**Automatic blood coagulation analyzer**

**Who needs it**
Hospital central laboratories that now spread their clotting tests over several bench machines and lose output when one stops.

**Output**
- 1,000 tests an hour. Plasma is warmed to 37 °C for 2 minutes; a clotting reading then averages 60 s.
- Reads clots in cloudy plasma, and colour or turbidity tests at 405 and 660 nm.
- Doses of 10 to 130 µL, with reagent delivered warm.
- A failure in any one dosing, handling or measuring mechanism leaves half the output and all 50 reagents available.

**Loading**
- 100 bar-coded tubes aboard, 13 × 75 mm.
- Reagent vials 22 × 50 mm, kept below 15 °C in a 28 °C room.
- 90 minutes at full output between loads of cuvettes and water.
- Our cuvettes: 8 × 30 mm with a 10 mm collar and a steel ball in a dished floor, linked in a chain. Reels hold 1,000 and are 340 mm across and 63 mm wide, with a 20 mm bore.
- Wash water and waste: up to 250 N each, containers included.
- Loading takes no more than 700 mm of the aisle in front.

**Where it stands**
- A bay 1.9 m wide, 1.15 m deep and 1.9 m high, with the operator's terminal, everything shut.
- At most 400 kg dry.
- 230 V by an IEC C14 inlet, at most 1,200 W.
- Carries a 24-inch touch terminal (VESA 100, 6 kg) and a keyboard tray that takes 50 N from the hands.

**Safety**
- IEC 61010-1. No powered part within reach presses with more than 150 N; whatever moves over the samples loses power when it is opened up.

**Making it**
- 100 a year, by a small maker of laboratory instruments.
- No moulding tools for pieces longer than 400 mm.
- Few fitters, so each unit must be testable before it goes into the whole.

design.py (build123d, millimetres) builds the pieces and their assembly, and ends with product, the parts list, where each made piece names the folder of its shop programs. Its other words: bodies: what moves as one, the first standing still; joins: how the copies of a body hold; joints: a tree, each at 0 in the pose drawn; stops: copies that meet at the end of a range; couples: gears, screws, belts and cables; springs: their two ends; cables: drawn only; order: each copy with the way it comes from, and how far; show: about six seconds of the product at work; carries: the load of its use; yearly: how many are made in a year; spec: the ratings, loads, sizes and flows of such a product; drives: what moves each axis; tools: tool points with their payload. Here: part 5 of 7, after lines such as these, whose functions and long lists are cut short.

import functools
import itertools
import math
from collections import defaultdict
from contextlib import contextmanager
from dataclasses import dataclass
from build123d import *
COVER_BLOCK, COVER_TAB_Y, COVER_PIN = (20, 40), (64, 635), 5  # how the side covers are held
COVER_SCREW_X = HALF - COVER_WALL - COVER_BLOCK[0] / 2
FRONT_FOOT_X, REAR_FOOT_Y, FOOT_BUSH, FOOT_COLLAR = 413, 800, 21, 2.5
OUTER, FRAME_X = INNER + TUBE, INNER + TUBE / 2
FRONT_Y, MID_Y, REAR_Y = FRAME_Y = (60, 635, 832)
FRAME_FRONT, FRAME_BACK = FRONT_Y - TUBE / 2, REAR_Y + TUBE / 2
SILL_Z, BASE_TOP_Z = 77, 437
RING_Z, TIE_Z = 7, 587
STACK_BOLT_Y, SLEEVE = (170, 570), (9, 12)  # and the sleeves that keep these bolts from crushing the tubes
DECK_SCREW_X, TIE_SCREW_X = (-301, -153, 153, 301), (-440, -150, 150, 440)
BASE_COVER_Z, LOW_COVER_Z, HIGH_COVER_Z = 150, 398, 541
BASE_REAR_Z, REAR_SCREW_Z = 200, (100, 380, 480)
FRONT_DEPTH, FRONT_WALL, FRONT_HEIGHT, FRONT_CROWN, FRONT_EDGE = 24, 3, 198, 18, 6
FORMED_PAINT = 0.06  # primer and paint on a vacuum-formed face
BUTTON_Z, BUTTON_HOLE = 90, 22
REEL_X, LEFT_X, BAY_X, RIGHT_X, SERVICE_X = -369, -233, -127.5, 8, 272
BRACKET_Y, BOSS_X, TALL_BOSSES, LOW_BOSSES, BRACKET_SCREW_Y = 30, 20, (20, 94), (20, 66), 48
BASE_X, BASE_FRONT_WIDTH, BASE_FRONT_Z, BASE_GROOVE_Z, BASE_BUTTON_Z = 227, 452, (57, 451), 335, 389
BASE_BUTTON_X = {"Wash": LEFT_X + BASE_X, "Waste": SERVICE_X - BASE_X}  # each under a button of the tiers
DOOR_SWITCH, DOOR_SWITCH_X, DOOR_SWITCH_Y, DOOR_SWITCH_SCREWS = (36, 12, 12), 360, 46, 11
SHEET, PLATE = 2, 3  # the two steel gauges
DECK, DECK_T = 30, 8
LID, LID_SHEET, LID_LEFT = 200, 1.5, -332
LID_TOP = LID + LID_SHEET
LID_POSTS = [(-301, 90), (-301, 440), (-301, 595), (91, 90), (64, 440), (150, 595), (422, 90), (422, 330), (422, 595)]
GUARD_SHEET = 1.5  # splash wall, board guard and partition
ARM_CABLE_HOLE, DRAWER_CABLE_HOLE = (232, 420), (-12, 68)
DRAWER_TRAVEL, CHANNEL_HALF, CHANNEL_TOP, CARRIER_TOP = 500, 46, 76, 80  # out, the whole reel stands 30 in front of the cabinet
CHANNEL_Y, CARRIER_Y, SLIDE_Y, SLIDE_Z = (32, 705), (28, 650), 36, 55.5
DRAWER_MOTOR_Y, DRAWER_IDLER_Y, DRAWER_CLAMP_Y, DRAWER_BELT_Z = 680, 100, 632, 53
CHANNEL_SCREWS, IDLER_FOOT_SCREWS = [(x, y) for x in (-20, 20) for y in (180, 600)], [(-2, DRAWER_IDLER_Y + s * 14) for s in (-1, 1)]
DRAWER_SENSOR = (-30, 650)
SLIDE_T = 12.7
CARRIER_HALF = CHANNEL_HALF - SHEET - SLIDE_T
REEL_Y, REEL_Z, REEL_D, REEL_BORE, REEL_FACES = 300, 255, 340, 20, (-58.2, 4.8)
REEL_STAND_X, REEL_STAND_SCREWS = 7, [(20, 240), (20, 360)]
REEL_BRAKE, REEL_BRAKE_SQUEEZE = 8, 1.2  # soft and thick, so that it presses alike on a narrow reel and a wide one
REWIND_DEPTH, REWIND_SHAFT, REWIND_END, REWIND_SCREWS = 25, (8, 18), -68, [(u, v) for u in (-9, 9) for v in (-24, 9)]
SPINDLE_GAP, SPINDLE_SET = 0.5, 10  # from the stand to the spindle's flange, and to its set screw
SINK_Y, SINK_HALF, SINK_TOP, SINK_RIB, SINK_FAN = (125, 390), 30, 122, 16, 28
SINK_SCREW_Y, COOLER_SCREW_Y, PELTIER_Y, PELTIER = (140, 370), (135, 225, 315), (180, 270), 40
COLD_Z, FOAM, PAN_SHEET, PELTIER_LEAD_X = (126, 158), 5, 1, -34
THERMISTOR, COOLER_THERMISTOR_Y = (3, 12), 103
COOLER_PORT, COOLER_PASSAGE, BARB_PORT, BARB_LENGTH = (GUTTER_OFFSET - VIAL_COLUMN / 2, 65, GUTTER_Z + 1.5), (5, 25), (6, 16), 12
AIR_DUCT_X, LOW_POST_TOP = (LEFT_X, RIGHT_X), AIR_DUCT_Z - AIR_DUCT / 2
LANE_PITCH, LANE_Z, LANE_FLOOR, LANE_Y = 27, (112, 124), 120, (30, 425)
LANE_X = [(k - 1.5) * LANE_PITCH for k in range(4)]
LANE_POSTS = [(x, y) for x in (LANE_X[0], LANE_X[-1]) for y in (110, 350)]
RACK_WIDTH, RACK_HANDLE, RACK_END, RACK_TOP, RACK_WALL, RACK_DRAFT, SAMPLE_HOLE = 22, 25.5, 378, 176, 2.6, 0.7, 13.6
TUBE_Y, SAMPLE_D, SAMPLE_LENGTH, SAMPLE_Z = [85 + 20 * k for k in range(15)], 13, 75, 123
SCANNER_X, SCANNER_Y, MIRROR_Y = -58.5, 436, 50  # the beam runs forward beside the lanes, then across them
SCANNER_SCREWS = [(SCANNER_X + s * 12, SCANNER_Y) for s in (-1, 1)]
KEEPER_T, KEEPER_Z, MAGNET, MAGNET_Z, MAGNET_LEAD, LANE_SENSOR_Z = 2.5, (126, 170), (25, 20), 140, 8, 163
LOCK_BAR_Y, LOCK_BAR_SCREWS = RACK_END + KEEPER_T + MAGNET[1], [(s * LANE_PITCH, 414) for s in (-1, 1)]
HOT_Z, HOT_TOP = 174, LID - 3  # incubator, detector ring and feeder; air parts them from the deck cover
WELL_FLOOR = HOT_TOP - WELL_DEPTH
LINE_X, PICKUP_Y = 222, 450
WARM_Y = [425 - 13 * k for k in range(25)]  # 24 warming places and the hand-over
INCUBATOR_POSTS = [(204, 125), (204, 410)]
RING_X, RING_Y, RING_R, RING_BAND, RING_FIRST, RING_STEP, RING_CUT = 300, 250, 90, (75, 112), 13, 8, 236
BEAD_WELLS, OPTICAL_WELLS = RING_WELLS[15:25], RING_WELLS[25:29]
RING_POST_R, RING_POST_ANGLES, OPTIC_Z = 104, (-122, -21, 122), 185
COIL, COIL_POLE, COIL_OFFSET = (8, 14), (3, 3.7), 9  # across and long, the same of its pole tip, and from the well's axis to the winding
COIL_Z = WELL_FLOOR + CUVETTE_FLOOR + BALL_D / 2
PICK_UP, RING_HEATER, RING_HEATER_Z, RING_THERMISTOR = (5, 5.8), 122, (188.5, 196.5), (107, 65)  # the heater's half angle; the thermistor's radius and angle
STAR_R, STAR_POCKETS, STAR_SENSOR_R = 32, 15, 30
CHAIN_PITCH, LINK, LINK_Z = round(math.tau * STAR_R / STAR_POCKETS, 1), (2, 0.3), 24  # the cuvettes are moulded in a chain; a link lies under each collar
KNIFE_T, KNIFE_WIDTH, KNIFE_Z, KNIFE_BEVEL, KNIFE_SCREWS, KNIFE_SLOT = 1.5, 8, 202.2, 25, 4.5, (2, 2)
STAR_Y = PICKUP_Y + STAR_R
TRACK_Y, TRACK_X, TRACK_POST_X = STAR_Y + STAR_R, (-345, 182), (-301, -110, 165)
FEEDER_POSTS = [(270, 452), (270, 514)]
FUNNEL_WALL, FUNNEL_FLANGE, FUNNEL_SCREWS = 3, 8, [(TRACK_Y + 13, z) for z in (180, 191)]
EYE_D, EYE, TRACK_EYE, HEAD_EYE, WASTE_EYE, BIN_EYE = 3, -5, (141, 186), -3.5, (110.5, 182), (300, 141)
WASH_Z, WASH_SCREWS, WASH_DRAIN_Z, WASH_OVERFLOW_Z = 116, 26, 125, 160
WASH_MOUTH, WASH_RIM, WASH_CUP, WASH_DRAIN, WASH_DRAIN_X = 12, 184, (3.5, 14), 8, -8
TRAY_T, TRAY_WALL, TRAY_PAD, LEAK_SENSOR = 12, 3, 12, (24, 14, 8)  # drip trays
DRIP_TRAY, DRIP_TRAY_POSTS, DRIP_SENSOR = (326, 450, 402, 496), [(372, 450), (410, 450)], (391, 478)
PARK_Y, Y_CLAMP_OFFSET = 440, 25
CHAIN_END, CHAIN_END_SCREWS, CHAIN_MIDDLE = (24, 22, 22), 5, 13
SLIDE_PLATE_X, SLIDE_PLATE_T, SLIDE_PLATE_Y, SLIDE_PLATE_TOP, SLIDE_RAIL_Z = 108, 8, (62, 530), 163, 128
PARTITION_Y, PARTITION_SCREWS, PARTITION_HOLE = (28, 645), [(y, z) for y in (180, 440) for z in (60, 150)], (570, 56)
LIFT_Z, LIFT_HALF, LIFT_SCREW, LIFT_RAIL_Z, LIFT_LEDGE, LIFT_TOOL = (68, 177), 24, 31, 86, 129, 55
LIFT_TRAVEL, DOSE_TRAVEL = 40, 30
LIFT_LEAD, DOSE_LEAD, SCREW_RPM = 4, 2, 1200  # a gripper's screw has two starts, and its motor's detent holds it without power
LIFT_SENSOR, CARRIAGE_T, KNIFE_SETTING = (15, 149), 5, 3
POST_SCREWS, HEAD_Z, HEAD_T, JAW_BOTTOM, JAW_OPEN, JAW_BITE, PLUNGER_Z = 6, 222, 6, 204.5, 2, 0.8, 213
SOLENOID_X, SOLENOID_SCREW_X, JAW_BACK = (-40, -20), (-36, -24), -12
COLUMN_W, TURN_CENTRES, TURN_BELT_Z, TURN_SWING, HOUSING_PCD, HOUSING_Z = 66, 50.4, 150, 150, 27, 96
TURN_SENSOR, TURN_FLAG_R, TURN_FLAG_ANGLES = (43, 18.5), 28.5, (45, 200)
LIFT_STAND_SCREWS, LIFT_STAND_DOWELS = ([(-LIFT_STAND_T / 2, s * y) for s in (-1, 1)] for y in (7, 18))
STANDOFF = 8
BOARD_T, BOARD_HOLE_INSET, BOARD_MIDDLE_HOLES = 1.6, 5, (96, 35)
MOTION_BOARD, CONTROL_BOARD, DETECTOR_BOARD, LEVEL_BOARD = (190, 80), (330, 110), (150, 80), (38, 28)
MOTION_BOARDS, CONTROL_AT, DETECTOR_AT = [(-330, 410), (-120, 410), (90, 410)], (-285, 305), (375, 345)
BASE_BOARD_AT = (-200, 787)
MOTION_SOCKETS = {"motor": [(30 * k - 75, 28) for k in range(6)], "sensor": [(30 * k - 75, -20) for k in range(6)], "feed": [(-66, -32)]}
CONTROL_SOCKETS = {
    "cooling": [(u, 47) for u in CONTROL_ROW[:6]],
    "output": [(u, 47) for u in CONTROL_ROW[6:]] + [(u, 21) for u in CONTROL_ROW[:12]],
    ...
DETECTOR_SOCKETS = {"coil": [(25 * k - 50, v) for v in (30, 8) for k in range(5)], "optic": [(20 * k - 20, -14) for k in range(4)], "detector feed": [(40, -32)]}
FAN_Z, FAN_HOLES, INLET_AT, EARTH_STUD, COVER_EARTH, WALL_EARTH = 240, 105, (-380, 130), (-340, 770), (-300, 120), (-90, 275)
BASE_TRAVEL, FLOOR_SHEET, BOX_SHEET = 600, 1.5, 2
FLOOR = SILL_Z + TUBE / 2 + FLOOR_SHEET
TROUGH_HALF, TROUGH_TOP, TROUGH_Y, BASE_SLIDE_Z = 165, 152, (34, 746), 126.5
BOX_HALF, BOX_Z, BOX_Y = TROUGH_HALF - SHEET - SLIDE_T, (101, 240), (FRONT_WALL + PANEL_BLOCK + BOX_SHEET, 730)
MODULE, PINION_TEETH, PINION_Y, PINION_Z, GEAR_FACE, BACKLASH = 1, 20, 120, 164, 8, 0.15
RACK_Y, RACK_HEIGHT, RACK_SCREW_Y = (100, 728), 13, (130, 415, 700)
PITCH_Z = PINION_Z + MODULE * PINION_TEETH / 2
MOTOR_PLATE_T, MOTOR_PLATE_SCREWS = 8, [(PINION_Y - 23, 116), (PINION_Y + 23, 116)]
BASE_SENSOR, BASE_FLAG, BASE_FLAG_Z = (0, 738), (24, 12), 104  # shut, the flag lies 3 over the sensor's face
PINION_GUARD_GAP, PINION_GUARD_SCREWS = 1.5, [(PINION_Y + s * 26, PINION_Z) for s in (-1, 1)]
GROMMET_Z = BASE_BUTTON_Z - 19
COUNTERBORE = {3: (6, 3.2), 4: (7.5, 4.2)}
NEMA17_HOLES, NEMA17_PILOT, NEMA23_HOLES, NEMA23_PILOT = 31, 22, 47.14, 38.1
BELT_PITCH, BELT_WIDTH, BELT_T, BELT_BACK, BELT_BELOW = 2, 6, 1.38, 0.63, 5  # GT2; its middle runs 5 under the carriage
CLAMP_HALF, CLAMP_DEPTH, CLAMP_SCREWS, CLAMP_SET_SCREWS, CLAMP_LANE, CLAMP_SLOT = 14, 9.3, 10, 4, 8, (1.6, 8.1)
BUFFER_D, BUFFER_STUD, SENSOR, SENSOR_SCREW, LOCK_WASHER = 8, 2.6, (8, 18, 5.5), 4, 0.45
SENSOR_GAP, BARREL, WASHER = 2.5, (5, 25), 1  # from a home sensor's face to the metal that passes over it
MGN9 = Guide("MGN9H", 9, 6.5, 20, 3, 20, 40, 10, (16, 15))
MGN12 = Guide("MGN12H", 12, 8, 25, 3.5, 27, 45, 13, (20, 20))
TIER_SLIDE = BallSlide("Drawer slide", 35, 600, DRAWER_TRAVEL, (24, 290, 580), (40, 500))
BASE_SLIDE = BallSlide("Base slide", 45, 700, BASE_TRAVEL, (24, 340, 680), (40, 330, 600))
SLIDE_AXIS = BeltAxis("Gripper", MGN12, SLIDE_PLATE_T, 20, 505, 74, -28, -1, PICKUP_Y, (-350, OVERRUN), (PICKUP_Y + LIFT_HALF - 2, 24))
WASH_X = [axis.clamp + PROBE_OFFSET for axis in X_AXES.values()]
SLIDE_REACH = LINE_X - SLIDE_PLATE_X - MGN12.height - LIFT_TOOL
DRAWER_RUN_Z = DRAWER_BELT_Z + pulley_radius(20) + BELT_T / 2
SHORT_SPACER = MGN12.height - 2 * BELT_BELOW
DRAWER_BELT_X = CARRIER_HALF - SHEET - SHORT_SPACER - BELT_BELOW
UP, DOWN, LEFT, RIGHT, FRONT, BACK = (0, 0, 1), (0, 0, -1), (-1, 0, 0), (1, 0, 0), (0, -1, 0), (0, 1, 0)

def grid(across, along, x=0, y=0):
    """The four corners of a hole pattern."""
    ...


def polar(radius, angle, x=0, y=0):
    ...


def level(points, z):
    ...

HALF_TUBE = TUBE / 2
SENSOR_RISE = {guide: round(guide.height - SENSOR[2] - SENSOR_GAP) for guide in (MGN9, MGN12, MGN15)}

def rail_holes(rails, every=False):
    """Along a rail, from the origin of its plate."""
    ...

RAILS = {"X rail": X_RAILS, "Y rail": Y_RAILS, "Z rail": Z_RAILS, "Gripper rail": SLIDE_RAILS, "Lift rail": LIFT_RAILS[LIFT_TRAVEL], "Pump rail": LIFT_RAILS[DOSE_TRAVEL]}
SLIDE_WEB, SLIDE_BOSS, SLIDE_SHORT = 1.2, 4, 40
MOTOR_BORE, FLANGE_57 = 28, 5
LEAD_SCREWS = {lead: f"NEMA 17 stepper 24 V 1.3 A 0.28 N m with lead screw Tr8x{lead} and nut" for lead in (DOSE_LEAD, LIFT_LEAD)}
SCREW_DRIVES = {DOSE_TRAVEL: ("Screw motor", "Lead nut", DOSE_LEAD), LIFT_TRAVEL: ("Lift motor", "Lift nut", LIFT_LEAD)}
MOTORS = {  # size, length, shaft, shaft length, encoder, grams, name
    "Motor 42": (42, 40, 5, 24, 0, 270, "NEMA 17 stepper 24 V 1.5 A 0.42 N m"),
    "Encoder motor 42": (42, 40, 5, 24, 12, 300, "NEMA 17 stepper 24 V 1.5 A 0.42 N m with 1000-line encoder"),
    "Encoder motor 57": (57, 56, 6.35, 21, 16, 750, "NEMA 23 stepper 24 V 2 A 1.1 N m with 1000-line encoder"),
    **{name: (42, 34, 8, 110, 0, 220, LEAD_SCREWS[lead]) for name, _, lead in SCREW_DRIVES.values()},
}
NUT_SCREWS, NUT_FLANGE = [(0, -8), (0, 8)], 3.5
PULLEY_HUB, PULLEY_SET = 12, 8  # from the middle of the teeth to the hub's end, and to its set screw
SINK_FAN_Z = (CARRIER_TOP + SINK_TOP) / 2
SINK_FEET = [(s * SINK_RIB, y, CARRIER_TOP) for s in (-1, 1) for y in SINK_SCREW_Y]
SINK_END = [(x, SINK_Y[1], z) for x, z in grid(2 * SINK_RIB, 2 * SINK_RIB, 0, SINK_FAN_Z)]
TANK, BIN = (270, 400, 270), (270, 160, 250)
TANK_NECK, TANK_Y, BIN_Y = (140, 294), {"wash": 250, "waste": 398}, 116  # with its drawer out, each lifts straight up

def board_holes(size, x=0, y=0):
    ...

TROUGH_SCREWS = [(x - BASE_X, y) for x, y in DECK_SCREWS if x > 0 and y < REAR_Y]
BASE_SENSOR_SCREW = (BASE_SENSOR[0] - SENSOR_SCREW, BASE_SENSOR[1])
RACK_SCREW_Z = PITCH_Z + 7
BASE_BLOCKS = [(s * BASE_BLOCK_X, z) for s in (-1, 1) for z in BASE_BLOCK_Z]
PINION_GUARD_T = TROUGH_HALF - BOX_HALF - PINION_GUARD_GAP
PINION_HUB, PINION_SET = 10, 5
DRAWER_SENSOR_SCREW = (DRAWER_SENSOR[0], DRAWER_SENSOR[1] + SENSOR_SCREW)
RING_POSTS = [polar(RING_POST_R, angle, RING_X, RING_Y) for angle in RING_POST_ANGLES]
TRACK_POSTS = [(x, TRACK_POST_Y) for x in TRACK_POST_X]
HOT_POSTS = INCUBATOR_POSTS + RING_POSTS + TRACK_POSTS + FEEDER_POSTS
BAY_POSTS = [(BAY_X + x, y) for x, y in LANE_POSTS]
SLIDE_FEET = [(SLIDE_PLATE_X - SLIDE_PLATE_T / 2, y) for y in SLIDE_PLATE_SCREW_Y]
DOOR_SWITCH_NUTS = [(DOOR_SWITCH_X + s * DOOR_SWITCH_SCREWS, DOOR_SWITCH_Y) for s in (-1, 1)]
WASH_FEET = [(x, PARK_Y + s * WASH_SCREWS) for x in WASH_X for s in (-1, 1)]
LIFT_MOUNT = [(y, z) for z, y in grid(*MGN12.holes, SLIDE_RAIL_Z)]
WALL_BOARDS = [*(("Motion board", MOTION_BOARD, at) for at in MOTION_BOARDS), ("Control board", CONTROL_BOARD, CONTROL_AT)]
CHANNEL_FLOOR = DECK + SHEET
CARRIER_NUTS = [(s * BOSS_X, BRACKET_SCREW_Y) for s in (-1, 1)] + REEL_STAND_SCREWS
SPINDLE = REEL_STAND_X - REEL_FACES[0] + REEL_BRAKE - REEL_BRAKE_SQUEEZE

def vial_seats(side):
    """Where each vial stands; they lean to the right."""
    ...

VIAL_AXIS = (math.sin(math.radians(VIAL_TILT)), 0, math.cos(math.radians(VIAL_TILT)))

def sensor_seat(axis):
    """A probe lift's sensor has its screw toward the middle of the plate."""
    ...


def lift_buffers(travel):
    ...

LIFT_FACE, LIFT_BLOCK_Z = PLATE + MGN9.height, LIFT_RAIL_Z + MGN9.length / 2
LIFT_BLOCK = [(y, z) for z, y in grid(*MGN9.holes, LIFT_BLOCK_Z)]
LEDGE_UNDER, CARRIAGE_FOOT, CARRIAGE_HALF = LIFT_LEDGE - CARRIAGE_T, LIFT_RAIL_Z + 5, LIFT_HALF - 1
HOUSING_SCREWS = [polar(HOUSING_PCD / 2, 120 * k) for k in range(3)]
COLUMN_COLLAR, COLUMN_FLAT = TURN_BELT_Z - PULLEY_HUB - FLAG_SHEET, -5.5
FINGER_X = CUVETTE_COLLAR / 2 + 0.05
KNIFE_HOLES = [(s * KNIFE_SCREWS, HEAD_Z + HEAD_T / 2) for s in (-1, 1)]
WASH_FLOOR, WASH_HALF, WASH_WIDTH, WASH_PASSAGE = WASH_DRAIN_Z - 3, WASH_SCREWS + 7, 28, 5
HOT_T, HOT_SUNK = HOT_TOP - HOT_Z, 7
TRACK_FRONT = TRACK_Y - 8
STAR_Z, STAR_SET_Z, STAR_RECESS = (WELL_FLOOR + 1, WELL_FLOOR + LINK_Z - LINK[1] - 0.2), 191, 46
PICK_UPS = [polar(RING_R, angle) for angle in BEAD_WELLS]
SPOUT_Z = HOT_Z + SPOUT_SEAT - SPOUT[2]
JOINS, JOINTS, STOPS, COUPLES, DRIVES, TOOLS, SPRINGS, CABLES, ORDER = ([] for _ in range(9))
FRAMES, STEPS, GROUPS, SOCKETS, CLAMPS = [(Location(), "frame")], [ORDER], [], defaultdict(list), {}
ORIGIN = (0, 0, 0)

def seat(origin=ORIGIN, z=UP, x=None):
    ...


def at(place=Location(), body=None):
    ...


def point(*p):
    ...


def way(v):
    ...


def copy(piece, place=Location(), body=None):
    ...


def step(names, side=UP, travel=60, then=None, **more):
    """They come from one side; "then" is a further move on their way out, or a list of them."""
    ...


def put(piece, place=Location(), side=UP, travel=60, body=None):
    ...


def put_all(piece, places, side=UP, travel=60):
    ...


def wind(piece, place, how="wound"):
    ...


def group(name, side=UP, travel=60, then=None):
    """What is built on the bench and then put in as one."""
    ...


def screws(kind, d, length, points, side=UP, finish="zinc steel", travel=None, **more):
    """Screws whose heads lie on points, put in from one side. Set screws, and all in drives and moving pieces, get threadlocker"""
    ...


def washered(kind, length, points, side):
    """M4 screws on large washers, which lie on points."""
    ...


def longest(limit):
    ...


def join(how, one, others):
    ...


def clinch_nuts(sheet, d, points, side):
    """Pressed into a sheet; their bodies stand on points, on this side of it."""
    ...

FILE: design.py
def weld_bushes(member, d, points, side):
    join("weld", member, put_all(f"Weld bush M{d}", [seat(p, side) for p in points], side, 12))


def grommets(sheet, piece, points, side=UP):
    join("snap", sheet, put_all(piece, [seat(p, side, None if side != RIGHT else UP) for p in points], side, 15))


def joint(name, kind, p, axis, span=None, **more):
    """A joint on the present body; the body that it moves has its name."""
    JOINTS.append({"name": name, "type": kind, "on": FRAMES[-1][1], "moves": name, "at": point(*p), "axis": way(axis), **({"range": list(span)} if span else {}), **more})
    return name


def stop(name, value, *between):
    STOPS.append({"joint": name, "at": value, "between": list(between)})


def drive(name, by, rated, peak, speed):
    DRIVES.append({"joint": name, "by": list(by), "rated": rated, "peak": peak, "speed": speed})


def socket(name, p, out):
    """Where a lead or tube ends, and the way that it leaves. Sockets of one name are taken in turn."""
    SOCKETS[name].append((FRAMES[-1][1], Vector(point(*p)), Vector(way(out))))


def earth_stud(name, t):
    """In the frame of a sheet's inner face, left bare there. The wires' ring lugs and their second nut aren't drawn"""
    screws("Button", 4, length := longest(t + 11), [(0, 0, -t)], DOWN)
    put("Nut M4", travel=15)
    socket(f"{name} earth", (0, 0, length - t), UP)


# ---------------------------------------------------------------- Drives


def stepper(name, motor, rotor, plug):
    """In the frame of the motor's face: its case, turned to have the plug on one side, and its shaft."""
    size, length = MOTORS[motor][:2]
    socket(f"{name} motor", Vector(plug) * (size / 2 - 2) + (0, 0, 4.5 - length), plug)
    return [copy(motor, seat(x=(-plug[1], plug[0], 0))), copy(f"{motor} shaft", body=rotor)]


def motor_with_pulley(name, motor, pulley, reach, plug=FRONT, hub_out=False):
    """In the frame of the motor's face: puts it in from behind with its pulley, whose teeth stand at reach."""
    rotor = joint(f"{name} rotor", "hinge", ORIGIN, UP)
    with group("motor", DOWN, 40):
        parts = step(stepper(name, motor, rotor, plug))
        with at(body=rotor):
            wheel = put(pulley, seat((0, 0, reach), DOWN if hub_out else UP), UP, 30)
            screws("Set", 3, 4, [(MOTORS[motor][2] / 2 + 3.5, 0, reach + (PULLEY_SET if hub_out else -PULLEY_SET))], RIGHT)
    return rotor, parts, wheel


def motor_screws(t):
    screws("Cap", 3, longest(t + 4), level(grid(NEMA17_HOLES, NEMA17_HOLES), t))


def idler(name, teeth, spacer, t):
    """In the frame of a plate's face, t thick."""
    body = joint(f"{name} idler", "hinge", ORIGIN, UP)
    if spacer:
        put("Long spacer" if spacer > SHORT_SPACER else "Short spacer", travel=20)
    _, wheel = step([copy(f"Idler {teeth} axle", Pos(0, 0, spacer + BELT_BELOW)), copy(f"Idler {teeth}", Pos(0, 0, spacer + BELT_BELOW), body)], UP, 12)
    screws("Button", 4, longest(t + spacer + 9), [(0, 0, -t)], DOWN)
    return body, wheel


def home_sensor(name, place, out, screw=10, along=0, rise=0, piece="Home sensor"):
    """rise: the spacer that brings it up to the metal that it is to see."""
    with at(place * Pos(0, 0, rise)):
        if rise:
            put(f"Sensor spacer {rise}", Pos(0, SENSOR_SCREW, -rise), travel=20)
        put(piece, travel=20)
        screws("Button", 3, screw, [(0, SENSOR_SCREW, SENSOR[2])])
        socket(f"{name} sensor", (out[0] * SENSOR[0] / 2, out[1] * SENSOR[1] / 2 + along, SENSOR[2] / 2), out)


def optical_sensor(name, place, out, piece="Cuvette sensor"):
    """place: its eye, on the face that it is screwed to; the screw lies toward y."""
    home_sensor(name, place * Pos(0, -EYE, 0), out, piece=piece)


def barrel_sensors(name, points, facing):
    """Screwed in from behind until their faces lie on points."""
    behind = Vector(facing) * -1
    put_all("Barrel sensor", [seat(p, facing) for p in points], behind, BARREL[1] + 2)
    for p in points:
        socket(f"{name} sensor", Vector(p) + behind * BARREL[1], behind)


def chain_end(name, place, screw):
    with at(place):
        put("Chain end", travel=25)
        screws("Button", 3, screw, [(s * CHAIN_END_SCREWS, 0, PLATE) for s in (-1, 1)])
        socket(f"{name} chain", (CHAIN_END[0] / 2, 0, CHAIN_MIDDLE), RIGHT)


def linear_guide(rail, blocks, t):
    """In the frame of the plate's face, on the rail's line. blocks: the body and place of each."""
    guide = RAILS[rail][0]
    _, *carriages = step([copy(rail), *(copy(f"{guide.name} block", Pos(x, 0, 0), body) for body, x in blocks)], UP, 30)
    hidden = [x for x in rail_holes(RAILS[rail]) if any(abs(x - b) < guide.length / 2 + 3 for _, b in blocks)]
    length, washer = longest(guide.seat + min(t, 7)), LOCK_WASHER * (t == PLATE)
    push = math.copysign(guide.length, RAILS[rail][2] - sum(hidden[:1]))  # the blocks are pushed along for the screws that they hide
    for stations, more in ((hidden, {"aside": {name: way((push, 0, 0)) for name in carriages}}), ([x for x in rail_holes(RAILS[rail]) if x not in hidden], {})):
        if stations and washer:
            step([copy("Lock washer", Pos(x, 0, guide.seat)) for x in stations], UP, 8, **more)
        if stations:
            screws("Cap", 3, length, [(x, 0, guide.seat + washer) for x in stations], **more)
    return carriages


def belt_clamp(side=DOWN):
    """In the clamp's frame."""
    CLAMPS[clamp := put("Belt clamp", side=side, travel=20)] = FRAMES[-1]
    return clamp


def clamp_belt(clamp, travel=13, **more):
    """The set screws go in once the belt's ends lie in the clamp."""
    FRAMES.append(CLAMPS[clamp])
    screws("Set", 3, 8, [(s * CLAMP_SET_SCREWS, 8 + BELT_T / 2, -BELT_BELOW) for s in (-1, 1)], BACK, travel=travel, **more)
    FRAMES.pop()


def clamp_seat(axis):
    return seat((axis.clamp, axis.run, axis.guide.height), UP, (axis.side, 0, 0))


def belt_ends(name, axis, motor):
    """Motor, idler, stop pins and home sensor of a belt axis, in its frame. Returns what closes the drive once its clamp is there."""
    high, t = axis.guide.height - BELT_BELOW, axis.plate
    with at(Pos(axis.motor, axis.y, -t)):
        rotor, parts, pulley = motor_with_pulley(name, motor, f"Pulley {axis.teeth}", t + high, LEFT if axis.guide is MGN9 else FRONT, axis.guide is MGN9)
        if axis.teeth > 20:
            screws("Cap", 4, 12, level(grid(NEMA23_HOLES, NEMA23_HOLES), -FLANGE_57), DOWN)
        else:
            motor_screws(t)
    with at(Pos(axis.idler, axis.y, 0)):
        wheel = idler(name, axis.teeth, high - BELT_BELOW, t)
    buffers = put_all("Stop pin 9" if axis.guide is MGN9 else "Stop pin 12", [Pos(*p) for p in axis.buffers], UP, 15)
    if axis.guide is MGN9:  # the flag comes down to it
        home_sensor(name, sensor_seat(axis), (-axis.side, 0, 0), along=6)
    else:
        rise = SENSOR_RISE[axis.guide]
        home_sensor(name, sensor_seat(axis), (math.copysign(1, axis.sensor[0]), 0, 0), longest(rise + SENSOR[2] + 7), rise=rise)

    def close(clamp, rated, peak, speed, **more):
        ends = (axis.motor, axis.idler)
        belt = wind(f"{axis.name} belt", seat((max(ends) if axis.side > 0 else min(ends), axis.y, high), UP, (-axis.side, 0, 0)), "threaded")
        clamp_belt(clamp, **more)
        belt_couples(name, belt, clamp, (rotor, pulley), wheel)
        drive(name, parts, rated, peak, speed)
        for value, buffer in zip(axis.travel, buffers):
            stop(name, value, clamp, buffer)

    return close


def belt_couples(name, belt, clamp, driver, follower):
    COUPLES.append({"follows": driver[0], "drive": name, "between": [driver[1], clamp], "belt": belt})
    COUPLES.append({"follows": follower[0], "drive": driver[0], "between": [follower[1], driver[1]], "belt": belt})


def lift(name, carriage, travel, plug):
    """In the frame of a lift bracket that is already mounted: rail, screw motor and carriage."""
    motor_piece, nut_piece, per_turn = SCREW_DRIVES[travel]
    joint(name, "slide", (PLATE, 0, LIFT_BLOCK_Z), UP, (0, travel))
    rotor = joint(f"{name} screw", "hinge", (LIFT_SCREW, 0, LIFT_Z[0]), UP)
    with at(seat((PLATE, 0, 0), RIGHT, UP)):
        (runner,) = linear_guide("Lift rail" if travel == LIFT_TRAVEL else "Pump rail", [(name, LIFT_BLOCK_Z)], PLATE)
        for value, buffer in zip((0, travel), put_all("Buffer 9", [Pos(z, 0, 0) for z in lift_buffers(travel)], UP, 15)):
            stop(name, value, runner, buffer)
        home_sensor(name, seat((LIFT_SENSOR[1], -LIFT_SENSOR[0], 0), UP, FRONT), RIGHT, rise=SENSOR_RISE[MGN9])
    with at(Pos(LIFT_SCREW, 0, LIFT_Z[0])):
        motor, screw, nut = step([*stepper(name, motor_piece, rotor, plug), copy(nut_piece, Pos(0, 0, LEDGE_UNDER - LIFT_Z[0]), name)], DOWN, 120)
        motor_screws(PLATE)
    with at(body=name):
        put(carriage, travel=100)
        screws("Button", 3, 8, [(LIFT_FACE + CARRIAGE_T, y, z) for y, z in LIFT_BLOCK], RIGHT)
        screws("Button", 3, 8, [(LIFT_SCREW + x, y, LIFT_LEDGE) for x, y in NUT_SCREWS])
    COUPLES.append({"follows": rotor, "drive": name, "ratio": -360 / per_turn, "between": [screw, nut], "unit": True})
    drive(name, (motor, screw), 150, 220, 20 if travel == DOSE_TRAVEL else per_turn * SCREW_RPM / 60)
    return name


def mount_lift(screw=6):
    screws("Button", 3, screw, [(PLATE, y, z) for y, z in LIFT_MOUNT], RIGHT)


def ball_slides(slide, name, half, z):
    """Screws a pair of slides on a drawer's sides, through the holes in their outer members."""
    for s in (-1, 1):
        with at(seat((s * (half + SLIDE_T), SLIDE_Y, z), (0, 0, -s), (-s, 0, 0))):
            pair = step([copy(f"{slide.name} outer"), copy(f"{slide.name} inner", body=name)], LEFT, 30)
            with at(body=name):
                screws("Button", 4, 8, [(SLIDE_T - SLIDE_BOSS, y, 0) for y in slide.moving_screws], LEFT)
    for value in (0, -slide.travel):
        stop(name, value, *pair)


def fix_slides(slide, half, z, **more):
    for s in (-1, 1):
        screws("Button", 4, 6, [(s * half, SLIDE_Y + y, z) for y in slide.fixed_screws], (s, 0, 0), **more)


def button(name, x, z, paint=0):
    with at(seat((x, 0, z), FRONT)):
        step([copy(piece, Pos(0, 0, paint)) for piece in ("Button", "Button cap")], UP, 40)
        put("Button nut", Pos(0, 0, -FRONT_WALL - 3), DOWN, 40)
        socket(f"{name} button", (0, -8, -21), FRONT)


def board_sockets(name, rows, z):
    for row, spots in rows.items():
        for p in level(spots, z + BOARD_T):
            socket(f"{name} {row}", p, UP)


def board(name, piece, size, sheet):
    """In the frame of the sheet's far face: standoffs, board and screws."""
    spots = board_holes(size)
    join("press", sheet, put_all("Standoff", [Pos(*p) for p in spots], DOWN, 15))
    put(piece, Pos(0, 0, STANDOFF), UP, 30)
    screws("Button", 3, 6, level(spots, STANDOFF + BOARD_T))
    board_sockets(name, MOTION_SOCKETS if size == MOTION_BOARD else CONTROL_SOCKETS, STANDOFF)


# ---------------------------------------------------------------- Frames


def ring(z, side_rail="Side rail", crosses=(("Cross rail", FRONT_Y), ("Cross rail", MID_Y), ("Cross rail", REAR_Y)), posts=(), bushed=False):
    """Two side rails, on posts if there are any, and the rails between them, which are bushed if a deck or floor is screwed on them."""
    sides = put_all(side_rail, [Pos(s * FRAME_X, 0, z) * Rot(0, 180 * (s < 0 and side_rail == "Side rail"), 0) for s in (-1, 1)])
    for rail, under in zip(sides, posts):
        join("weld", rail, under)
    for s, rail in zip((-1, 1), sides if side_rail == "Side rail" else ()):
        join("weld", rail, put_all("Crush sleeve", [Pos(s * FRAME_X, y, z - HALF_TUBE) for y in STACK_BOLT_Y], UP, 35))
    for piece, y in crosses:
        join("weld", rail := put(piece, Pos(0, y, z)), sides)
        if bushed:
            weld_bushes(rail, 5, [(x, y, z + HALF_TUBE) for x in DECK_SCREW_X], UP)
    return sides


def posts_on(rails, pieces, tab_z):
    posts = [[put(piece, Pos(s * FRAME_X, y, 0)) for piece, y in zip(pieces, FRAME_Y)] for s in (-1, 1)]
    for s, rail, standing in zip((-1, 1), rails, posts):
        join("weld", rail, standing)
        for post, y in zip(standing, COVER_TAB_Y):
            join("weld", post, put_all("Cover tab", [seat((s * COVER_SCREW_X, y, z), BACK, (s, 0, 0)) for z in tab_z], (s, 0, 0)))
    return posts


def stack_bolts():
    for s in (-1, 1):
        spots = [(s * FRAME_X, y) for y in STACK_BOLT_Y]
        screws("Cap", 8, 70, level(spots, RING_Z + HALF_TUBE), then=(s * 60, 0, 0))
        step([copy("Nut M8", seat(p, DOWN)) for p in level(spots, RING_Z - 3 * HALF_TUBE)], DOWN, 12, (s * 60, 0, 0))


# ---------------------------------------------------------------- Base


def base_drawer(which, vessels):
    name = joint(f"{which.lower()} drawer", "slide", (TROUGH_HALF - 8, SLIDE_Y, BASE_SLIDE_Z), BACK, (-BASE_TRAVEL, 0))
    with group("base drawer unit", UP, 6, [(-22, 0, 0), (0, -760, 0)]):
        clinch_nuts(put("Drawer trough"), 3, [(*BASE_SENSOR_SCREW, FLOOR)], DOWN)
        home_sensor(name, seat((*BASE_SENSOR, FLOOR + SHEET), UP, BACK), FRONT)
        with at(seat((TROUGH_HALF, 0, 0), RIGHT)):
            put("Drawer motor plate")
            screws("Countersunk", 3, 8, level(MOTOR_PLATE_SCREWS, -SHEET), DOWN)
            put("Pinion guard", side=DOWN, travel=20)
            screws("Cap", 3, 16, level(PINION_GUARD_SCREWS, COUNTERBORE[3][1] - PINION_GUARD_T), DOWN)
        with at(seat((TROUGH_HALF + MOTOR_PLATE_T, PINION_Y, PINION_Z), LEFT, UP)):
            rotor, teeth = joint(f"{name} rotor", "hinge", ORIGIN, UP), MOTOR_PLATE_T + SHEET + SLIDE_T - GEAR_FACE - 0.7
            with group("motor", DOWN, 40):
                parts = step(stepper(name, "Encoder motor 57", rotor, BACK))
                with at(Pos(0, 0, teeth), rotor):
                    pinion = put("Pinion", travel=30)
                    screws("Set", 3, 4, [(MOTORS["Encoder motor 57"][2] / 2 + 3.5, 0, -PINION_SET)], RIGHT)
            screws("Cap", 4, 12, level(grid(NEMA23_HOLES, NEMA23_HOLES), -FLANGE_57), DOWN)
    screws("Button", 5, 10, level(TROUGH_SCREWS, FLOOR + SHEET))
    with group("base drawer", UP, 3.5, (0, -760, 0)):  # lifted over the pinion
        with at(body=name):
            box = put("Drawer box")
            join("weld", box, [head := put("Drawer head", seat((0, BOX_Y[0], 0), FRONT), FRONT), tail := put("Drawer tail", seat((0, BOX_Y[1] + BOX_SHEET, 0), FRONT), BACK)])
            join("weld", tail, [put("Drawer flag", Pos(0, BOX_Y[1] + BOX_SHEET, BASE_FLAG_Z), BACK, 20)])
            for s in (-1, 1):
                clinch_nuts(box, 4, [(s * (BOX_HALF - BOX_SHEET), SLIDE_Y + y, BASE_SLIDE_Z) for y in BASE_SLIDE.moving_screws], (-s, 0, 0))
            grommets(head, "Head grommet", [(BASE_BUTTON_X[which], BOX_Y[0], GROMMET_Z)], BACK)
            rack = put("Drawer rack", Pos(BOX_HALF, PINION_Y, PITCH_Z), RIGHT)
            screws("Button", 4, 8, [(BOX_HALF - BOX_SHEET, y, RACK_SCREW_Z) for y in RACK_SCREW_Y], LEFT)
            with group("base front", FRONT):
                front = put(f"{which} front")
                join("glue", front, put_all("Panel block", [seat((x, BOX_Y[0] - BOX_SHEET, z), FRONT) for x, z in BASE_BLOCKS], BACK))
                button(name, BASE_BUTTON_X[which], BASE_BUTTON_Z, FORMED_PAINT)
            screws("Button", 4, 12, [(x, BOX_Y[0], z) for x, z in BASE_BLOCKS], BACK)
            for piece, y in vessels:
                with at(Pos(0, y, BOX_Z[0] + BOX_SHEET)):
                    join("rests", put(piece, travel=330), [box])
                    if piece != "Cuvette bin":
                        socket(f"{name} float", (16, TANK_NECK[0], TANK_NECK[1]), UP)
                        for s in (-1, 1):
                            socket(f"{name} tank", (s * 3, TANK_NECK[0], 3 if which == "Wash" else TANK[2]), UP)
        ball_slides(BASE_SLIDE, name, BOX_HALF, BASE_SLIDE_Z)
    fix_slides(BASE_SLIDE, TROUGH_HALF, BASE_SLIDE_Z, then=(0, 40, 400))
    COUPLES.append({"follows": rotor, "drive": name, "ratio": 360 / (math.pi * MODULE * PINION_TEETH), "between": [pinion, rack]})
    drive(name, parts, 90, 110, 80)


def base():
    sills, under = ring(SILL_Z, "Sill", (("Foot rail", FRONT_Y), ("Cross rail", MID_Y), ("Cross rail", REAR_Y)), bushed=True), SILL_Z - HALF_TUBE
    feet = [(s * x, y, rail) for s, sill in zip((-1, 1), sills) for x, y, rail in ((FRONT_FOOT_X, FRONT_Y, "Foot rail-1"), (FRAME_X, REAR_FOOT_Y, sill))]
    for x, y, rail in feet:
        join("weld", rail, [put("Foot bush", Pos(x, y, under), DOWN, 35)])
    posts = posts_on(sills, ["Base post"] * 3, [BASE_COVER_Z])
    for s, (*_, rear) in zip((-1, 1), posts):
        weld_bushes(rear, 4, [(s * FRAME_X, FRAME_BACK, BASE_REAR_Z)], BACK)
    ring(BASE_TOP_Z, posts=posts)
    with group("base floor", FRONT, 830):
        floor = put("Base floor", Pos(0, 0, FLOOR - FLOOR_SHEET))
        with at(Pos(*BASE_BOARD_AT, FLOOR - FLOOR_SHEET)):
            board("base", "Motion board", MOTION_BOARD, floor)
    with at(Pos(*EARTH_STUD, FLOOR)):
        earth_stud("floor", FLOOR_SHEET)
    screws("Button", 5, 8, [(x, REAR_Y, FLOOR) for x in DECK_SCREW_X])
    with at(Pos(BASE_X, 0, 0)):
        base_drawer("Waste", [("Cuvette bin", BIN_Y), ("Tank", TANK_Y["waste"])])
    with at(Pos(-BASE_X, 0, 0)):
        base_drawer("Wash", [("Wash tank", TANK_Y["wash"])])
    for x, y, _ in feet:
        with group("foot", DOWN, 40):
            put("Foot", Pos(x, y, PLATE * (y == REAR_FOOT_Y)))  # the rear ones stand on the floor brackets
            put("Lock nut M16", Pos(x, y, under - FOOT_COLLAR - 8), UP, 40)


# ---------------------------------------------------------------- A tier


def front_on_brackets(name, front, bracket, bosses, base, offsets=(0,)):
    for x in offsets:
        put(bracket, Pos(x, 0, base))
        screws("Button", 4, 8 if base == CARRIER_TOP else 10, [(x + s * BOSS_X, BRACKET_SCREW_Y, base + PLATE) for s in (-1, 1)])
    with group("front", FRONT):
        put(front)
        if name:
            button(name, 0, BUTTON_Z)
    put_all("Tapping screw", [seat((x + s * BOSS_X, BRACKET_Y + PLATE, base + z), BACK) for x in offsets for s in (-1, 1) for z in bosses], BACK, 14)


def reel_load(tier):
    """The spindle stands still while the reel pays out against its felt. As the drawer shuts, it turns back faster than the chain comes, and the felt slips."""
    put("Reel stand")
    screws("Button", 4, 8, level(REEL_STAND_SCREWS, CARRIER_TOP + PLATE))
    with at(seat((REEL_STAND_X, REEL_Y, REEL_Z), LEFT, FRONT)):
        spindle, motor = joint(f"{tier} reel spindle", "hinge", ORIGIN, UP), Pos(0, 0, -PLATE)
        drive(spindle, step([copy("Reel gearmotor", motor), copy("Reel gearmotor shaft", motor, spindle)], DOWN, 25), 0.5, 1, 180)
        screws("Countersunk", 3, 8, level(REWIND_SCREWS, 0))
        socket(f"{spindle} motor", (0, REWIND_END, -PLATE - REWIND_DEPTH / 2), FRONT)
        with at(body=spindle):
            put("Reel spindle", travel=25)
            screws("Set", 4, 6, [(REWIND_SHAFT[0] / 2 + 5.5, 0, SPINDLE_SET)], RIGHT)
            rubbing = []  # the knob presses the felt on the reel, which so keeps its chain taut
            rubbing.append(put("Cuvette reel", Pos(0, 0, REEL_STAND_X - REEL_FACES[1]), travel=70, body=joint(f"{tier} reel", "hinge", ORIGIN, UP, holds_by=rubbing)))
            rubbing.append(put("Reel brake", Pos(0, 0, SPINDLE - REEL_BRAKE + REEL_BRAKE_SQUEEZE / 2), travel=10))  # it gives alike to reel and knob
            put("Reel knob", Pos(0, 0, SPINDLE), travel=20)


def cooler_load(name, side):
    put("Heat sink")
    screws("Button", 4, 10, [(x, y, z - SHEET) for x, y, z in SINK_FEET], DOWN)
    put("Cooler fan", seat((0, SINK_Y[1], SINK_FAN_Z), BACK), BACK, 30)
    screws("Cap", 3, 35, [(x, y + SINK_FAN, z) for x, y, z in SINK_END], BACK)
    put(f"{side} cooler pan")
    put(f"{side} cooler mat")
    put_all("Peltier module", [Pos(0, y, SINK_TOP) for y in PELTIER_Y])
    socket(f"{name} fan", (-20, SINK_Y[1] + SINK_FAN / 2, SINK_FAN_Z), LEFT)
    socket(f"{name} thermistor", (0, COOLER_THERMISTOR_Y, COLD_Z[0]), DOWN)
    for y in PELTIER_Y:
        socket(f"{name} Peltier", (-PELTIER / 2, y, COLD_Z[0] - 1.5), LEFT)
    with group("cold block"):
        cold = put(f"{side} cooler block")
        join("glue", cold, [wind(f"{side} cooler wrap", Location()), put("Thermistor", Pos(0, COOLER_THERMISTOR_Y, COLD_Z[0]), DOWN, 15)])
        with at(seat(COOLER_PORT, FRONT)):
            put("Hose barb", travel=20)
            socket(f"{name} drain", (0, 0, BARB_LENGTH), UP)
    screws("Cap", 4, 40, [(0, y, COLD_Z[1] - COUNTERBORE[4][1]) for y in COOLER_SCREW_Y], finish="stainless steel")
    join("rests", put(f"{side} cooler lid", travel=30), [cold])
    for vial in put_all("Reagent vial", [seat(p, VIAL_AXIS) for p in vial_seats(side)[:4]], VIAL_AXIS, 40):
        join("rests", vial, [cold])


def tier_drawer(name, front, load, speed, **more):
    joint(name, "slide", (CHANNEL_HALF - 8, SLIDE_Y, SLIDE_Z), BACK, (-DRAWER_TRAVEL, 0), **more)
    with group("drawer unit", UP, 4, (0, -760, 0)):
        clinch_nuts(channel := put("Drawer channel"), 4, level(CHANNEL_SCREWS, CHANNEL_FLOOR), UP)
        clinch_nuts(channel, 4, level(IDLER_FOOT_SCREWS, DECK), DOWN)
        clinch_nuts(channel, 3, [(*DRAWER_SENSOR_SCREW, DECK)], DOWN)
        with at(seat((CHANNEL_HALF, DRAWER_MOTOR_Y, DRAWER_BELT_Z), LEFT, UP)):
            rotor, parts, pulley = motor_with_pulley(name, "Motor 42", "Pulley 20", CHANNEL_HALF - DRAWER_BELT_X, BACK)
            motor_screws(SHEET)
        home_sensor(name, Pos(*DRAWER_SENSOR, CHANNEL_FLOOR), BACK)
        with group("idler"):
            put("Idler bracket")
            with at(seat((DRAWER_BELT_X - BELT_BELOW, DRAWER_IDLER_Y, DRAWER_BELT_Z), RIGHT)):
                wheel = idler(name, 20, 0, PLATE)
        screws("Button", 4, 8, level(IDLER_FOOT_SCREWS, CHANNEL_FLOOR + PLATE))
        with group("drawer", UP, 55):
            with at(body=name):
                clinch_nuts(carrier := put("Drawer carrier"), 4, level(CARRIER_NUTS, CARRIER_TOP - SHEET), DOWN)
                for s in (-1, 1):
                    clinch_nuts(carrier, 4, [(s * (CARRIER_HALF - SHEET), SLIDE_Y + y, SLIDE_Z) for y in TIER_SLIDE.moving_screws], (-s, 0, 0))
                grommets(carrier, "Carrier grommet", [(*DRAWER_CABLE_HOLE, CARRIER_TOP)])
                with at(seat((DRAWER_BELT_X + BELT_BELOW, DRAWER_CLAMP_Y, DRAWER_RUN_Z), RIGHT)):
                    spots = [(s * CLAMP_SCREWS, CLAMP_LANE) for s in (-1, 1)]
                    put_all("Short spacer", [Pos(*p) for p in spots], DOWN, 10)
                    clamp = belt_clamp()
                    screws("Button", 3, 10, level(spots, SHORT_SPACER + SHEET))
                front_on_brackets(name, front, "Front bracket", TALL_BOSSES, CARRIER_TOP)
                load()
            ball_slides(TIER_SLIDE, name, CARRIER_HALF, SLIDE_Z)
        fix_slides(TIER_SLIDE, CHANNEL_HALF, SLIDE_Z)
        belt = wind("Drawer belt", seat((DRAWER_BELT_X, DRAWER_IDLER_Y, DRAWER_BELT_Z), LEFT), "threaded")
        clamp_belt(clamp, 22)
    screws("Button", 4, 12, level(CHANNEL_SCREWS, DECK - DECK_T), DOWN)
    belt_couples(name, belt, clamp, (rotor, pulley), wheel)
    drive(name, parts, 45, 65, speed)


def stand_posts(piece, points, then=(0, -620, 0)):
    step([copy(piece, Pos(*p, DECK)) for p in points], UP, 200 if then else 60, then)
    if piece == "Insulating post":
        washered("Cap", 16, level(points, DECK - DECK_T), DOWN)
    else:
        screws("Cap", 4, 16, level(points, DECK - DECK_T), DOWN)


def rack_bay(tier):
    stand_posts("Lane post", BAY_POSTS)
    with at(Pos(BAY_X, 0, 0)):
        front_on_brackets(None, "Bay panel", "Bay bracket", LOW_BOSSES, DECK)
        with group("lanes", UP, 100):
            lanes = put("Lane plate")
            put("Scanner", Pos(0, 0, LANE_Z[1]))
            put("Scanner mirror", Pos(SCANNER_X, MIRROR_Y, LANE_Z[1]))
            screws("Cap", 3, 16, level([*SCANNER_SCREWS, (SCANNER_X, MIRROR_Y)], LANE_Z[0]), DOWN)
            socket(f"{tier} scanner", (SCANNER_X, SCANNER_Y + 14, LANE_Z[1] + 12), BACK)
            with group("rack locks"):
                put("Lock bar")
                put_all("Rack magnet", [seat((x, LOCK_BAR_Y, MAGNET_Z), FRONT) for x in LANE_X], FRONT, 25)
                screws("Button", 4, 10, [(x, LOCK_BAR_Y + PLATE, MAGNET_Z) for x in LANE_X], BACK)
                barrel_sensors(f"{tier} lane", [(x, RACK_END + KEEPER_T + 1, LANE_SENSOR_Z) for x in LANE_X], FRONT)
            screws("Button", 4, 12, level(LOCK_BAR_SCREWS, LANE_Z[1] + PLATE))
            for x in LANE_X:
                socket(f"{tier} lane magnet", (x, LOCK_BAR_Y, MAGNET_Z + MAGNET_LEAD), BACK)
        screws("Cap", 4, 12, level(LANE_POSTS, LANE_FLOOR - COUNTERBORE[4][1]))
        for k, x in enumerate(LANE_X, 1):
            name = joint(f"{tier} rack {k}", "slide", (x, LANE_Y[0], LANE_FLOOR), BACK, (-RACK_END, 0), comes_out=True, lifts_off=True)
            with at(Pos(x, 0, 0), name), group("rack", FRONT, 400):
                join("glue", rack := put("Sample rack"), [put("Rack keeper", seat((0, RACK_END + KEEPER_T, 0), FRONT), BACK, 10)])
                for sample in put_all("Sample tube", [Pos(0, y, SAMPLE_Z) for y in TUBE_Y[: 5 if k == 1 else 2]], UP, 60):
                    join("rests", sample, [rack])
            stop(name, 0, rack, lanes)

def gripper_head_with_jaw(name, piece):
    """In the frame of the cuvette's axis."""
    jaw = joint(f"{name} jaw", "slide", (SOLENOID_X[1], 0, PLUNGER_Z), LEFT, (0, JAW_OPEN))
    with group("gripper head"):
        head = put(piece)
        with group("jaw", DOWN, 30):
            parts = step([copy("Solenoid"), copy("Plunger", body=jaw)])
            spring = put("Jaw spring", seat((SOLENOID_X[1], 0, PLUNGER_Z), RIGHT), RIGHT, 20)
            put("Gripper jaw", side=RIGHT, travel=10, body=jaw)
        screws("Cap", 3, 10, [(x, 0, HEAD_Z + HEAD_T) for x in SOLENOID_SCREW_X])
        optical_sensor(f"{name} cuvette", seat((HEAD_EYE, 0, HEAD_Z + HEAD_T), UP, BACK), RIGHT)
        if piece == "Slide head":
            with at(seat((FINGER_X + KNIFE_T, 0, 0), LEFT, FRONT)):
                put("Knife", side=DOWN, travel=10)
                screws("Button", 3, 8, level(KNIFE_HOLES, 0), DOWN)
    socket(f"{name} solenoid", (sum(SOLENOID_X) / 2, 10, PLUNGER_Z), BACK)
    SPRINGS.append({"copy": spring, "from": [FRAMES[-1][1], point(SOLENOID_X[1], 0, PLUNGER_Z)], "to": [jaw, point(JAW_BACK, 0, PLUNGER_Z)]})
    for value in (0, JAW_OPEN):
        stop(jaw, value, *parts)
    drive(jaw, parts, 2.5, 3.5, 50)
    TOOLS.append({"on": head, "at": point(0, 0, JAW_BOTTOM), "payload_kg": 0.01})


SLIDE_FRAME = seat((SLIDE_PLATE_X, 0, SLIDE_RAIL_Z), RIGHT)
SLIDE_LIFT_FRAME = Pos(SLIDE_PLATE_X + MGN12.height, PICKUP_Y, 0)
TURN_LIFT_FRAME = seat((RING_X, RING_Y + COLUMN_W, 0), UP, FRONT)


def translating_gripper(tier):
    name = f"{tier} gripper slide"
    with group("translating gripper", UP, 100):
        with at(SLIDE_FRAME):
            joint(name, "slide", (PICKUP_Y, 0, 0), RIGHT, SLIDE_AXIS.travel, after={f"{tier} slide lift": LIFT_TRAVEL})
            put("Gripper plate")
            linear_guide("Gripper rail", [(name, PICKUP_Y)], SLIDE_PLATE_T)
            close = belt_ends(name, SLIDE_AXIS, "Motor 42")
        with at(body=name), group("lift bracket", RIGHT):
            put("Lift bracket", SLIDE_LIFT_FRAME)
            with at(SLIDE_FRAME * clamp_seat(SLIDE_AXIS)):
                clamp = belt_clamp()
                screws("Button", 3, 8, [(s * CLAMP_SCREWS, CLAMP_LANE, PLATE) for s in (-1, 1)])
        with at(SLIDE_LIFT_FRAME, name):
            mount_lift()
            with at(body=lift(f"{tier} slide lift", "Lift carriage", LIFT_TRAVEL, BACK)):
                put("Gripper post", Pos(LIFT_TOOL, 0, 0))
                screws("Cap", 3, 12, [(LIFT_TOOL, s * POST_SCREWS, LEDGE_UNDER) for s in (-1, 1)], DOWN)
        with at(SLIDE_FRAME):
            close(clamp, 45, 65, 500)
        with at(seat((SLIDE_PLATE_X - SLIDE_PLATE_T - GUARD_SHEET, 0, 0), RIGHT)):
            with group("partition", DOWN):
                grommets(put("Partition"), "Guard grommet", [(*PARTITION_HOLE, GUARD_SHEET)])
            screws("Button", 4, 8, level(PARTITION_SCREWS, 0), DOWN)
    screws("Cap", 4, 20, level(SLIDE_FEET, DECK - DECK_T), DOWN)


def column_bearing(name, housing, z, side):
    """Gives its inner ring."""
    outer, inner = step([copy("Bearing outer ring", Pos(0, 0, z)), copy("Bearing inner ring", Pos(0, 0, z), name)], side, 10)
    join("press", housing, [outer])
    return inner


def rotating_gripper(tier):
    name = f"{tier} gripper turn"
    with at(TURN_LIFT_FRAME):
        with group("rotating gripper", UP, 100):
            put("Lift stand")
            put("Lift bracket", side=RIGHT)
            mount_lift(10)
            with at(Pos(COLUMN_W, 0, 0), lift(f"{tier} turn lift", "Turn carriage", LIFT_TRAVEL, FRONT)):
                joint(name, "hinge", (0, 0, LEDGE_UNDER), UP, (-TURN_SWING, TURN_SWING), after={f"{tier} turn lift": LIFT_TRAVEL})
                with group("column housing", DOWN, 20):
                    upper = column_bearing(name, housing := put("Column housing", Pos(0, 0, HOUSING_Z)), LEDGE_UNDER - 5, UP)
                screws("Button", 3, 12, level(HOUSING_SCREWS, LIFT_LEDGE))
                home_sensor(name, seat((TURN_SENSOR[0] - COLUMN_W, TURN_SENSOR[1], LIFT_LEDGE), UP, BACK), RIGHT)
                # The column is pressed in on a sleeve that backs the upper inner ring; the lower bearing follows, under a tool that bears on both its rings.
                join("press", column := put("Gripper column", Rot(0, 0, 90), body=name), [upper])
                join("press", column, [column_bearing(name, housing, HOUSING_Z, DOWN)])
                with at(Rot(0, 0, 90), name):
                    join("snap", column, [put("Circlip", Pos(0, 0, HOUSING_Z - 1), DOWN, 10)])
                    join("glue", column, [put("Turn flag", Pos(0, 0, COLUMN_COLLAR), UP, 110)])  # keyed on the flat; retaining compound takes up its play
                    wheel = put("Pulley 60", seat((0, 0, TURN_BELT_Z), UP, LEFT), UP, 110)
                    screws("Set", 3, 6, [(-11.5, 0, TURN_BELT_Z - PULLEY_SET)], LEFT)
                with at(Pos(TURN_CENTRES, 0, LEDGE_UNDER)):
                    rotor, parts, pulley = motor_with_pulley(name, "Motor 42", "Pulley 20", TURN_BELT_Z - LEDGE_UNDER)
                    motor_screws(CARRIAGE_T)
                COUPLES.append({"follows": rotor, "drive": name, "between": [pulley, wheel], "belt": wind("Turn belt", Pos(0, 0, TURN_BELT_Z))})
                drive(name, parts, 0.9, 1.25, 360)
        screws("Cap", 4, 20, level(LIFT_STAND_SCREWS, DECK - DECK_T), DOWN)


def heated(tier, piece, place, posts, foils, more=lambda block: None):
    """A block at 37 degrees, with its foil heaters, on the pilots of its insulating posts."""
    with at(place), group(piece.lower(), UP, 70):
        hot = put(piece)
        for x, y, angle in foils:
            join("glue", hot, [put("Heater foil", Pos(x, y, HOT_Z - 1) * Rot(0, 0, angle), DOWN, 10)])
            socket(f"{tier} heater", (x, y, HOT_Z - 1), DOWN)
        more(hot)
    screws("Cap", 4, 25, level(posts, HOT_TOP - HOT_SUNK))
    return hot


def detectors(tier, hot):
    for angle, (x, y) in zip(BEAD_WELLS, PICK_UPS):
        with at(Rot(0, 0, angle)):
            join("glue", hot, put_all("Coil", [seat((RING_R + s * COIL_OFFSET, 0, COIL_Z), (s, 0, 0)) for s in (-1, 1)], DOWN, 20))  # potted in their slots
            for s in (-1, 1):
                socket(f"{tier} bead coil", (RING_R + s * (COIL_OFFSET + 4), 0, COIL_Z - COIL[0] / 2), DOWN)
        socket(f"{tier} bead coil", (x + 1.5, y, HOT_Z), DOWN)
    join("glue", hot, put_all("Pick-up coil", [Pos(*p, HOT_Z) for p in PICK_UPS], DOWN, 20))
    optical_sensor(f"{tier} waste cuvette", seat((WASTE_EYE[0], 0, WASTE_EYE[1]), RIGHT, UP), LEFT)
    join("glue", hot, [wind("Ring heater", Location()), put("Thermistor", Pos(*polar(*RING_THERMISTOR), HOT_Z), DOWN, 15)])
    socket(f"{tier} heater", (RING_BAND[1] + 0.6, 0, sum(RING_HEATER_Z) / 2), RIGHT)
    socket(f"{tier} ring thermistor", (*polar(*RING_THERMISTOR), HOT_Z), DOWN)
    join("glue", hot, [put("Waste spout", Pos(RING_R, 0, SPOUT_Z), DOWN, 15)])
    socket(f"{tier} spout", (RING_R, 0, SPOUT_Z), DOWN)
    for angle in OPTICAL_WELLS:
        with at(Rot(0, 0, angle)):
            join("glue", hot, [put("Optical lamp", seat((RING_BAND[0] - 0.03, 0, OPTIC_Z), RIGHT), LEFT, 8), put("Photodiode", seat((RING_BAND[1], 0, OPTIC_Z), LEFT), RIGHT, 8)])
            socket(f"{tier} diode", (RING_BAND[0] - 1, 0, OPTIC_Z), LEFT)
            socket(f"{tier} diode", (RING_BAND[1] + 1, 0, OPTIC_Z), RIGHT)


def feed_wheel(tier):
    with at(seat((LINE_X, STAR_Y, HOT_Z), UP, FRONT)):
        name = joint(f"{tier} cuvette feed", "hinge", ORIGIN, DOWN, after={f"{tier} slide lift": LIFT_TRAVEL})
        drive(name, step(stepper(name, "Encoder motor 42", name, LEFT), DOWN), 0.3, 0.42, 90)
        motor_screws(WELL_FLOOR - HOT_Z - COUNTERBORE[3][1])
    barrel_sensors(name, [(LINE_X - STAR_SENSOR_R, STAR_Y, WELL_FLOOR)], UP)
    with at(Pos(LINE_X, STAR_Y, 0), name):
        put("Star wheel", travel=30)
        screws("Set", 3, 6, [(0, -8, STAR_SET_Z)], FRONT)


def track_fittings(tier):
    optical_sensor(f"{tier} track cuvette", seat((TRACK_EYE[0], TRACK_FRONT, TRACK_EYE[1]), FRONT, LEFT), BACK)
    put("Chain funnel", side=LEFT, travel=20)
    screws("Cap", 3, 16, [(TRACK_X[0] - FUNNEL_FLANGE, y, z) for y, z in FUNNEL_SCREWS], LEFT)


def tray_with_sensors(tier, piece, z, sensors, then=None):
    with at(Pos(0, 0, z)), group("drip tray", UP, 20, then):
        join("glue", put(piece), put_all("Leak sensor", [Pos(*p, TRAY_WALL) for p in sensors], UP, 15))
        for p in sensors:
            socket(f"{tier} leak sensor", (*p, TRAY_WALL + LEAK_SENSOR[2]), UP)


def reaction_deck(tier):
    with at(seat((*DETECTOR_AT, DECK), UP, BACK)):
        put_all("Board spacer", [Pos(*p) for p in board_holes(DETECTOR_BOARD)], UP, 15)
        put("Detector board", Pos(0, 0, STANDOFF), travel=30)
        screws("Button", 3, 16, level(board_holes(DETECTOR_BOARD), STANDOFF + BOARD_T))
        board_sockets(tier, DETECTOR_SOCKETS, STANDOFF)
    stand_posts("Low post", DRIP_TRAY_POSTS, None)
    tray_with_sensors(tier, "Drip tray", LOW_POST_TOP, [DRIP_SENSOR])
    screws("Button", 4, 20, level(DRIP_TRAY_POSTS, LOW_POST_TOP + TRAY_T))
    stand_posts("Insulating post", HOT_POSTS)
    track = heated(tier, "Feed track", Location(), TRACK_POSTS, [(60, TRACK_Y + 4, 90)], lambda _: track_fittings(tier))
    heated(tier, "Feeder housing", Location(), FEEDER_POSTS, [], lambda _: feed_wheel(tier))
    incubator = heated(tier, "Incubator", Location(), INCUBATOR_POSTS, [(LINE_X, y, 0) for y in (190, 340)])
    detector = heated(tier, "Detector ring", Pos(RING_X, RING_Y, 0), RING_POSTS, [], lambda hot: detectors(tier, hot))
    stand_posts("Cover post", LID_POSTS)
    with group("deck cover", UP, 100, (0, -700, 0)):
        clinch_nuts(put("Deck cover", Pos(0, 0, LID)), 3, level(DOOR_SWITCH_NUTS, LID), DOWN)
        put("Door switch", Pos(DOOR_SWITCH_X, DOOR_SWITCH_Y, LID_TOP), travel=20)
        screws("Button", 3, 16, level(DOOR_SWITCH_NUTS, LID_TOP + DOOR_SWITCH[2]))
        socket(f"{tier} door switch", (DOOR_SWITCH_X, DOOR_SWITCH_Y + DOOR_SWITCH[1] / 2, LID_TOP + DOOR_SWITCH[2] / 2), BACK)
        put_all("Wash block", [Pos(x, PARK_Y, 0) for x in WASH_X], DOWN)
        screws("Button", 4, 12, level(WASH_FEET, LID_TOP))
        put_all("Hose barb", [seat((x + WASH_DRAIN_X, PARK_Y + WASH_HALF, WASH_DRAIN_Z), BACK) for x in WASH_X], BACK, 15)
        for x in WASH_X:
            socket(f"{tier} wash block", (x + WASH_DRAIN_X, PARK_Y + WASH_HALF + BARB_LENGTH, WASH_DRAIN_Z), BACK)
    screws("Button", 4, 10, level(LID_POSTS, LID_TOP))
    with at(Pos(LINE_X, PICKUP_Y, 0), f"{tier} slide lift"):
        gripper_head_with_jaw(f"{tier} slide", "Slide head")
        screws("Cap", 3, 12, [(-SLIDE_REACH, s * POST_SCREWS, HEAD_Z + HEAD_T) for s in (-1, 1)])
    with at(Pos(RING_X + RING_R, RING_Y, 0), f"{tier} gripper turn"):
        gripper_head_with_jaw(f"{tier} turn", "Turn head")
        screws("Set", 3, 5, [(-RING_R - 9.5, 0, HEAD_Z + HEAD_T / 2)], LEFT)
    for holder, spots in ((track, [(TRACK_X[1] - 14 - k * CHAIN_PITCH, TRACK_Y) for k in range(4)]), (incubator, [(LINE_X, y) for y in WARM_Y[13:17]]), (detector, [polar(RING_R, angle, RING_X, RING_Y) for angle in BEAD_WELLS[4:7]])):
        for p in spots:
            join("rests", step([copy(piece, Pos(*p, WELL_FLOOR)) for piece in ("Cuvette", "Cuvette ball")], UP, 30)[0], [holder])
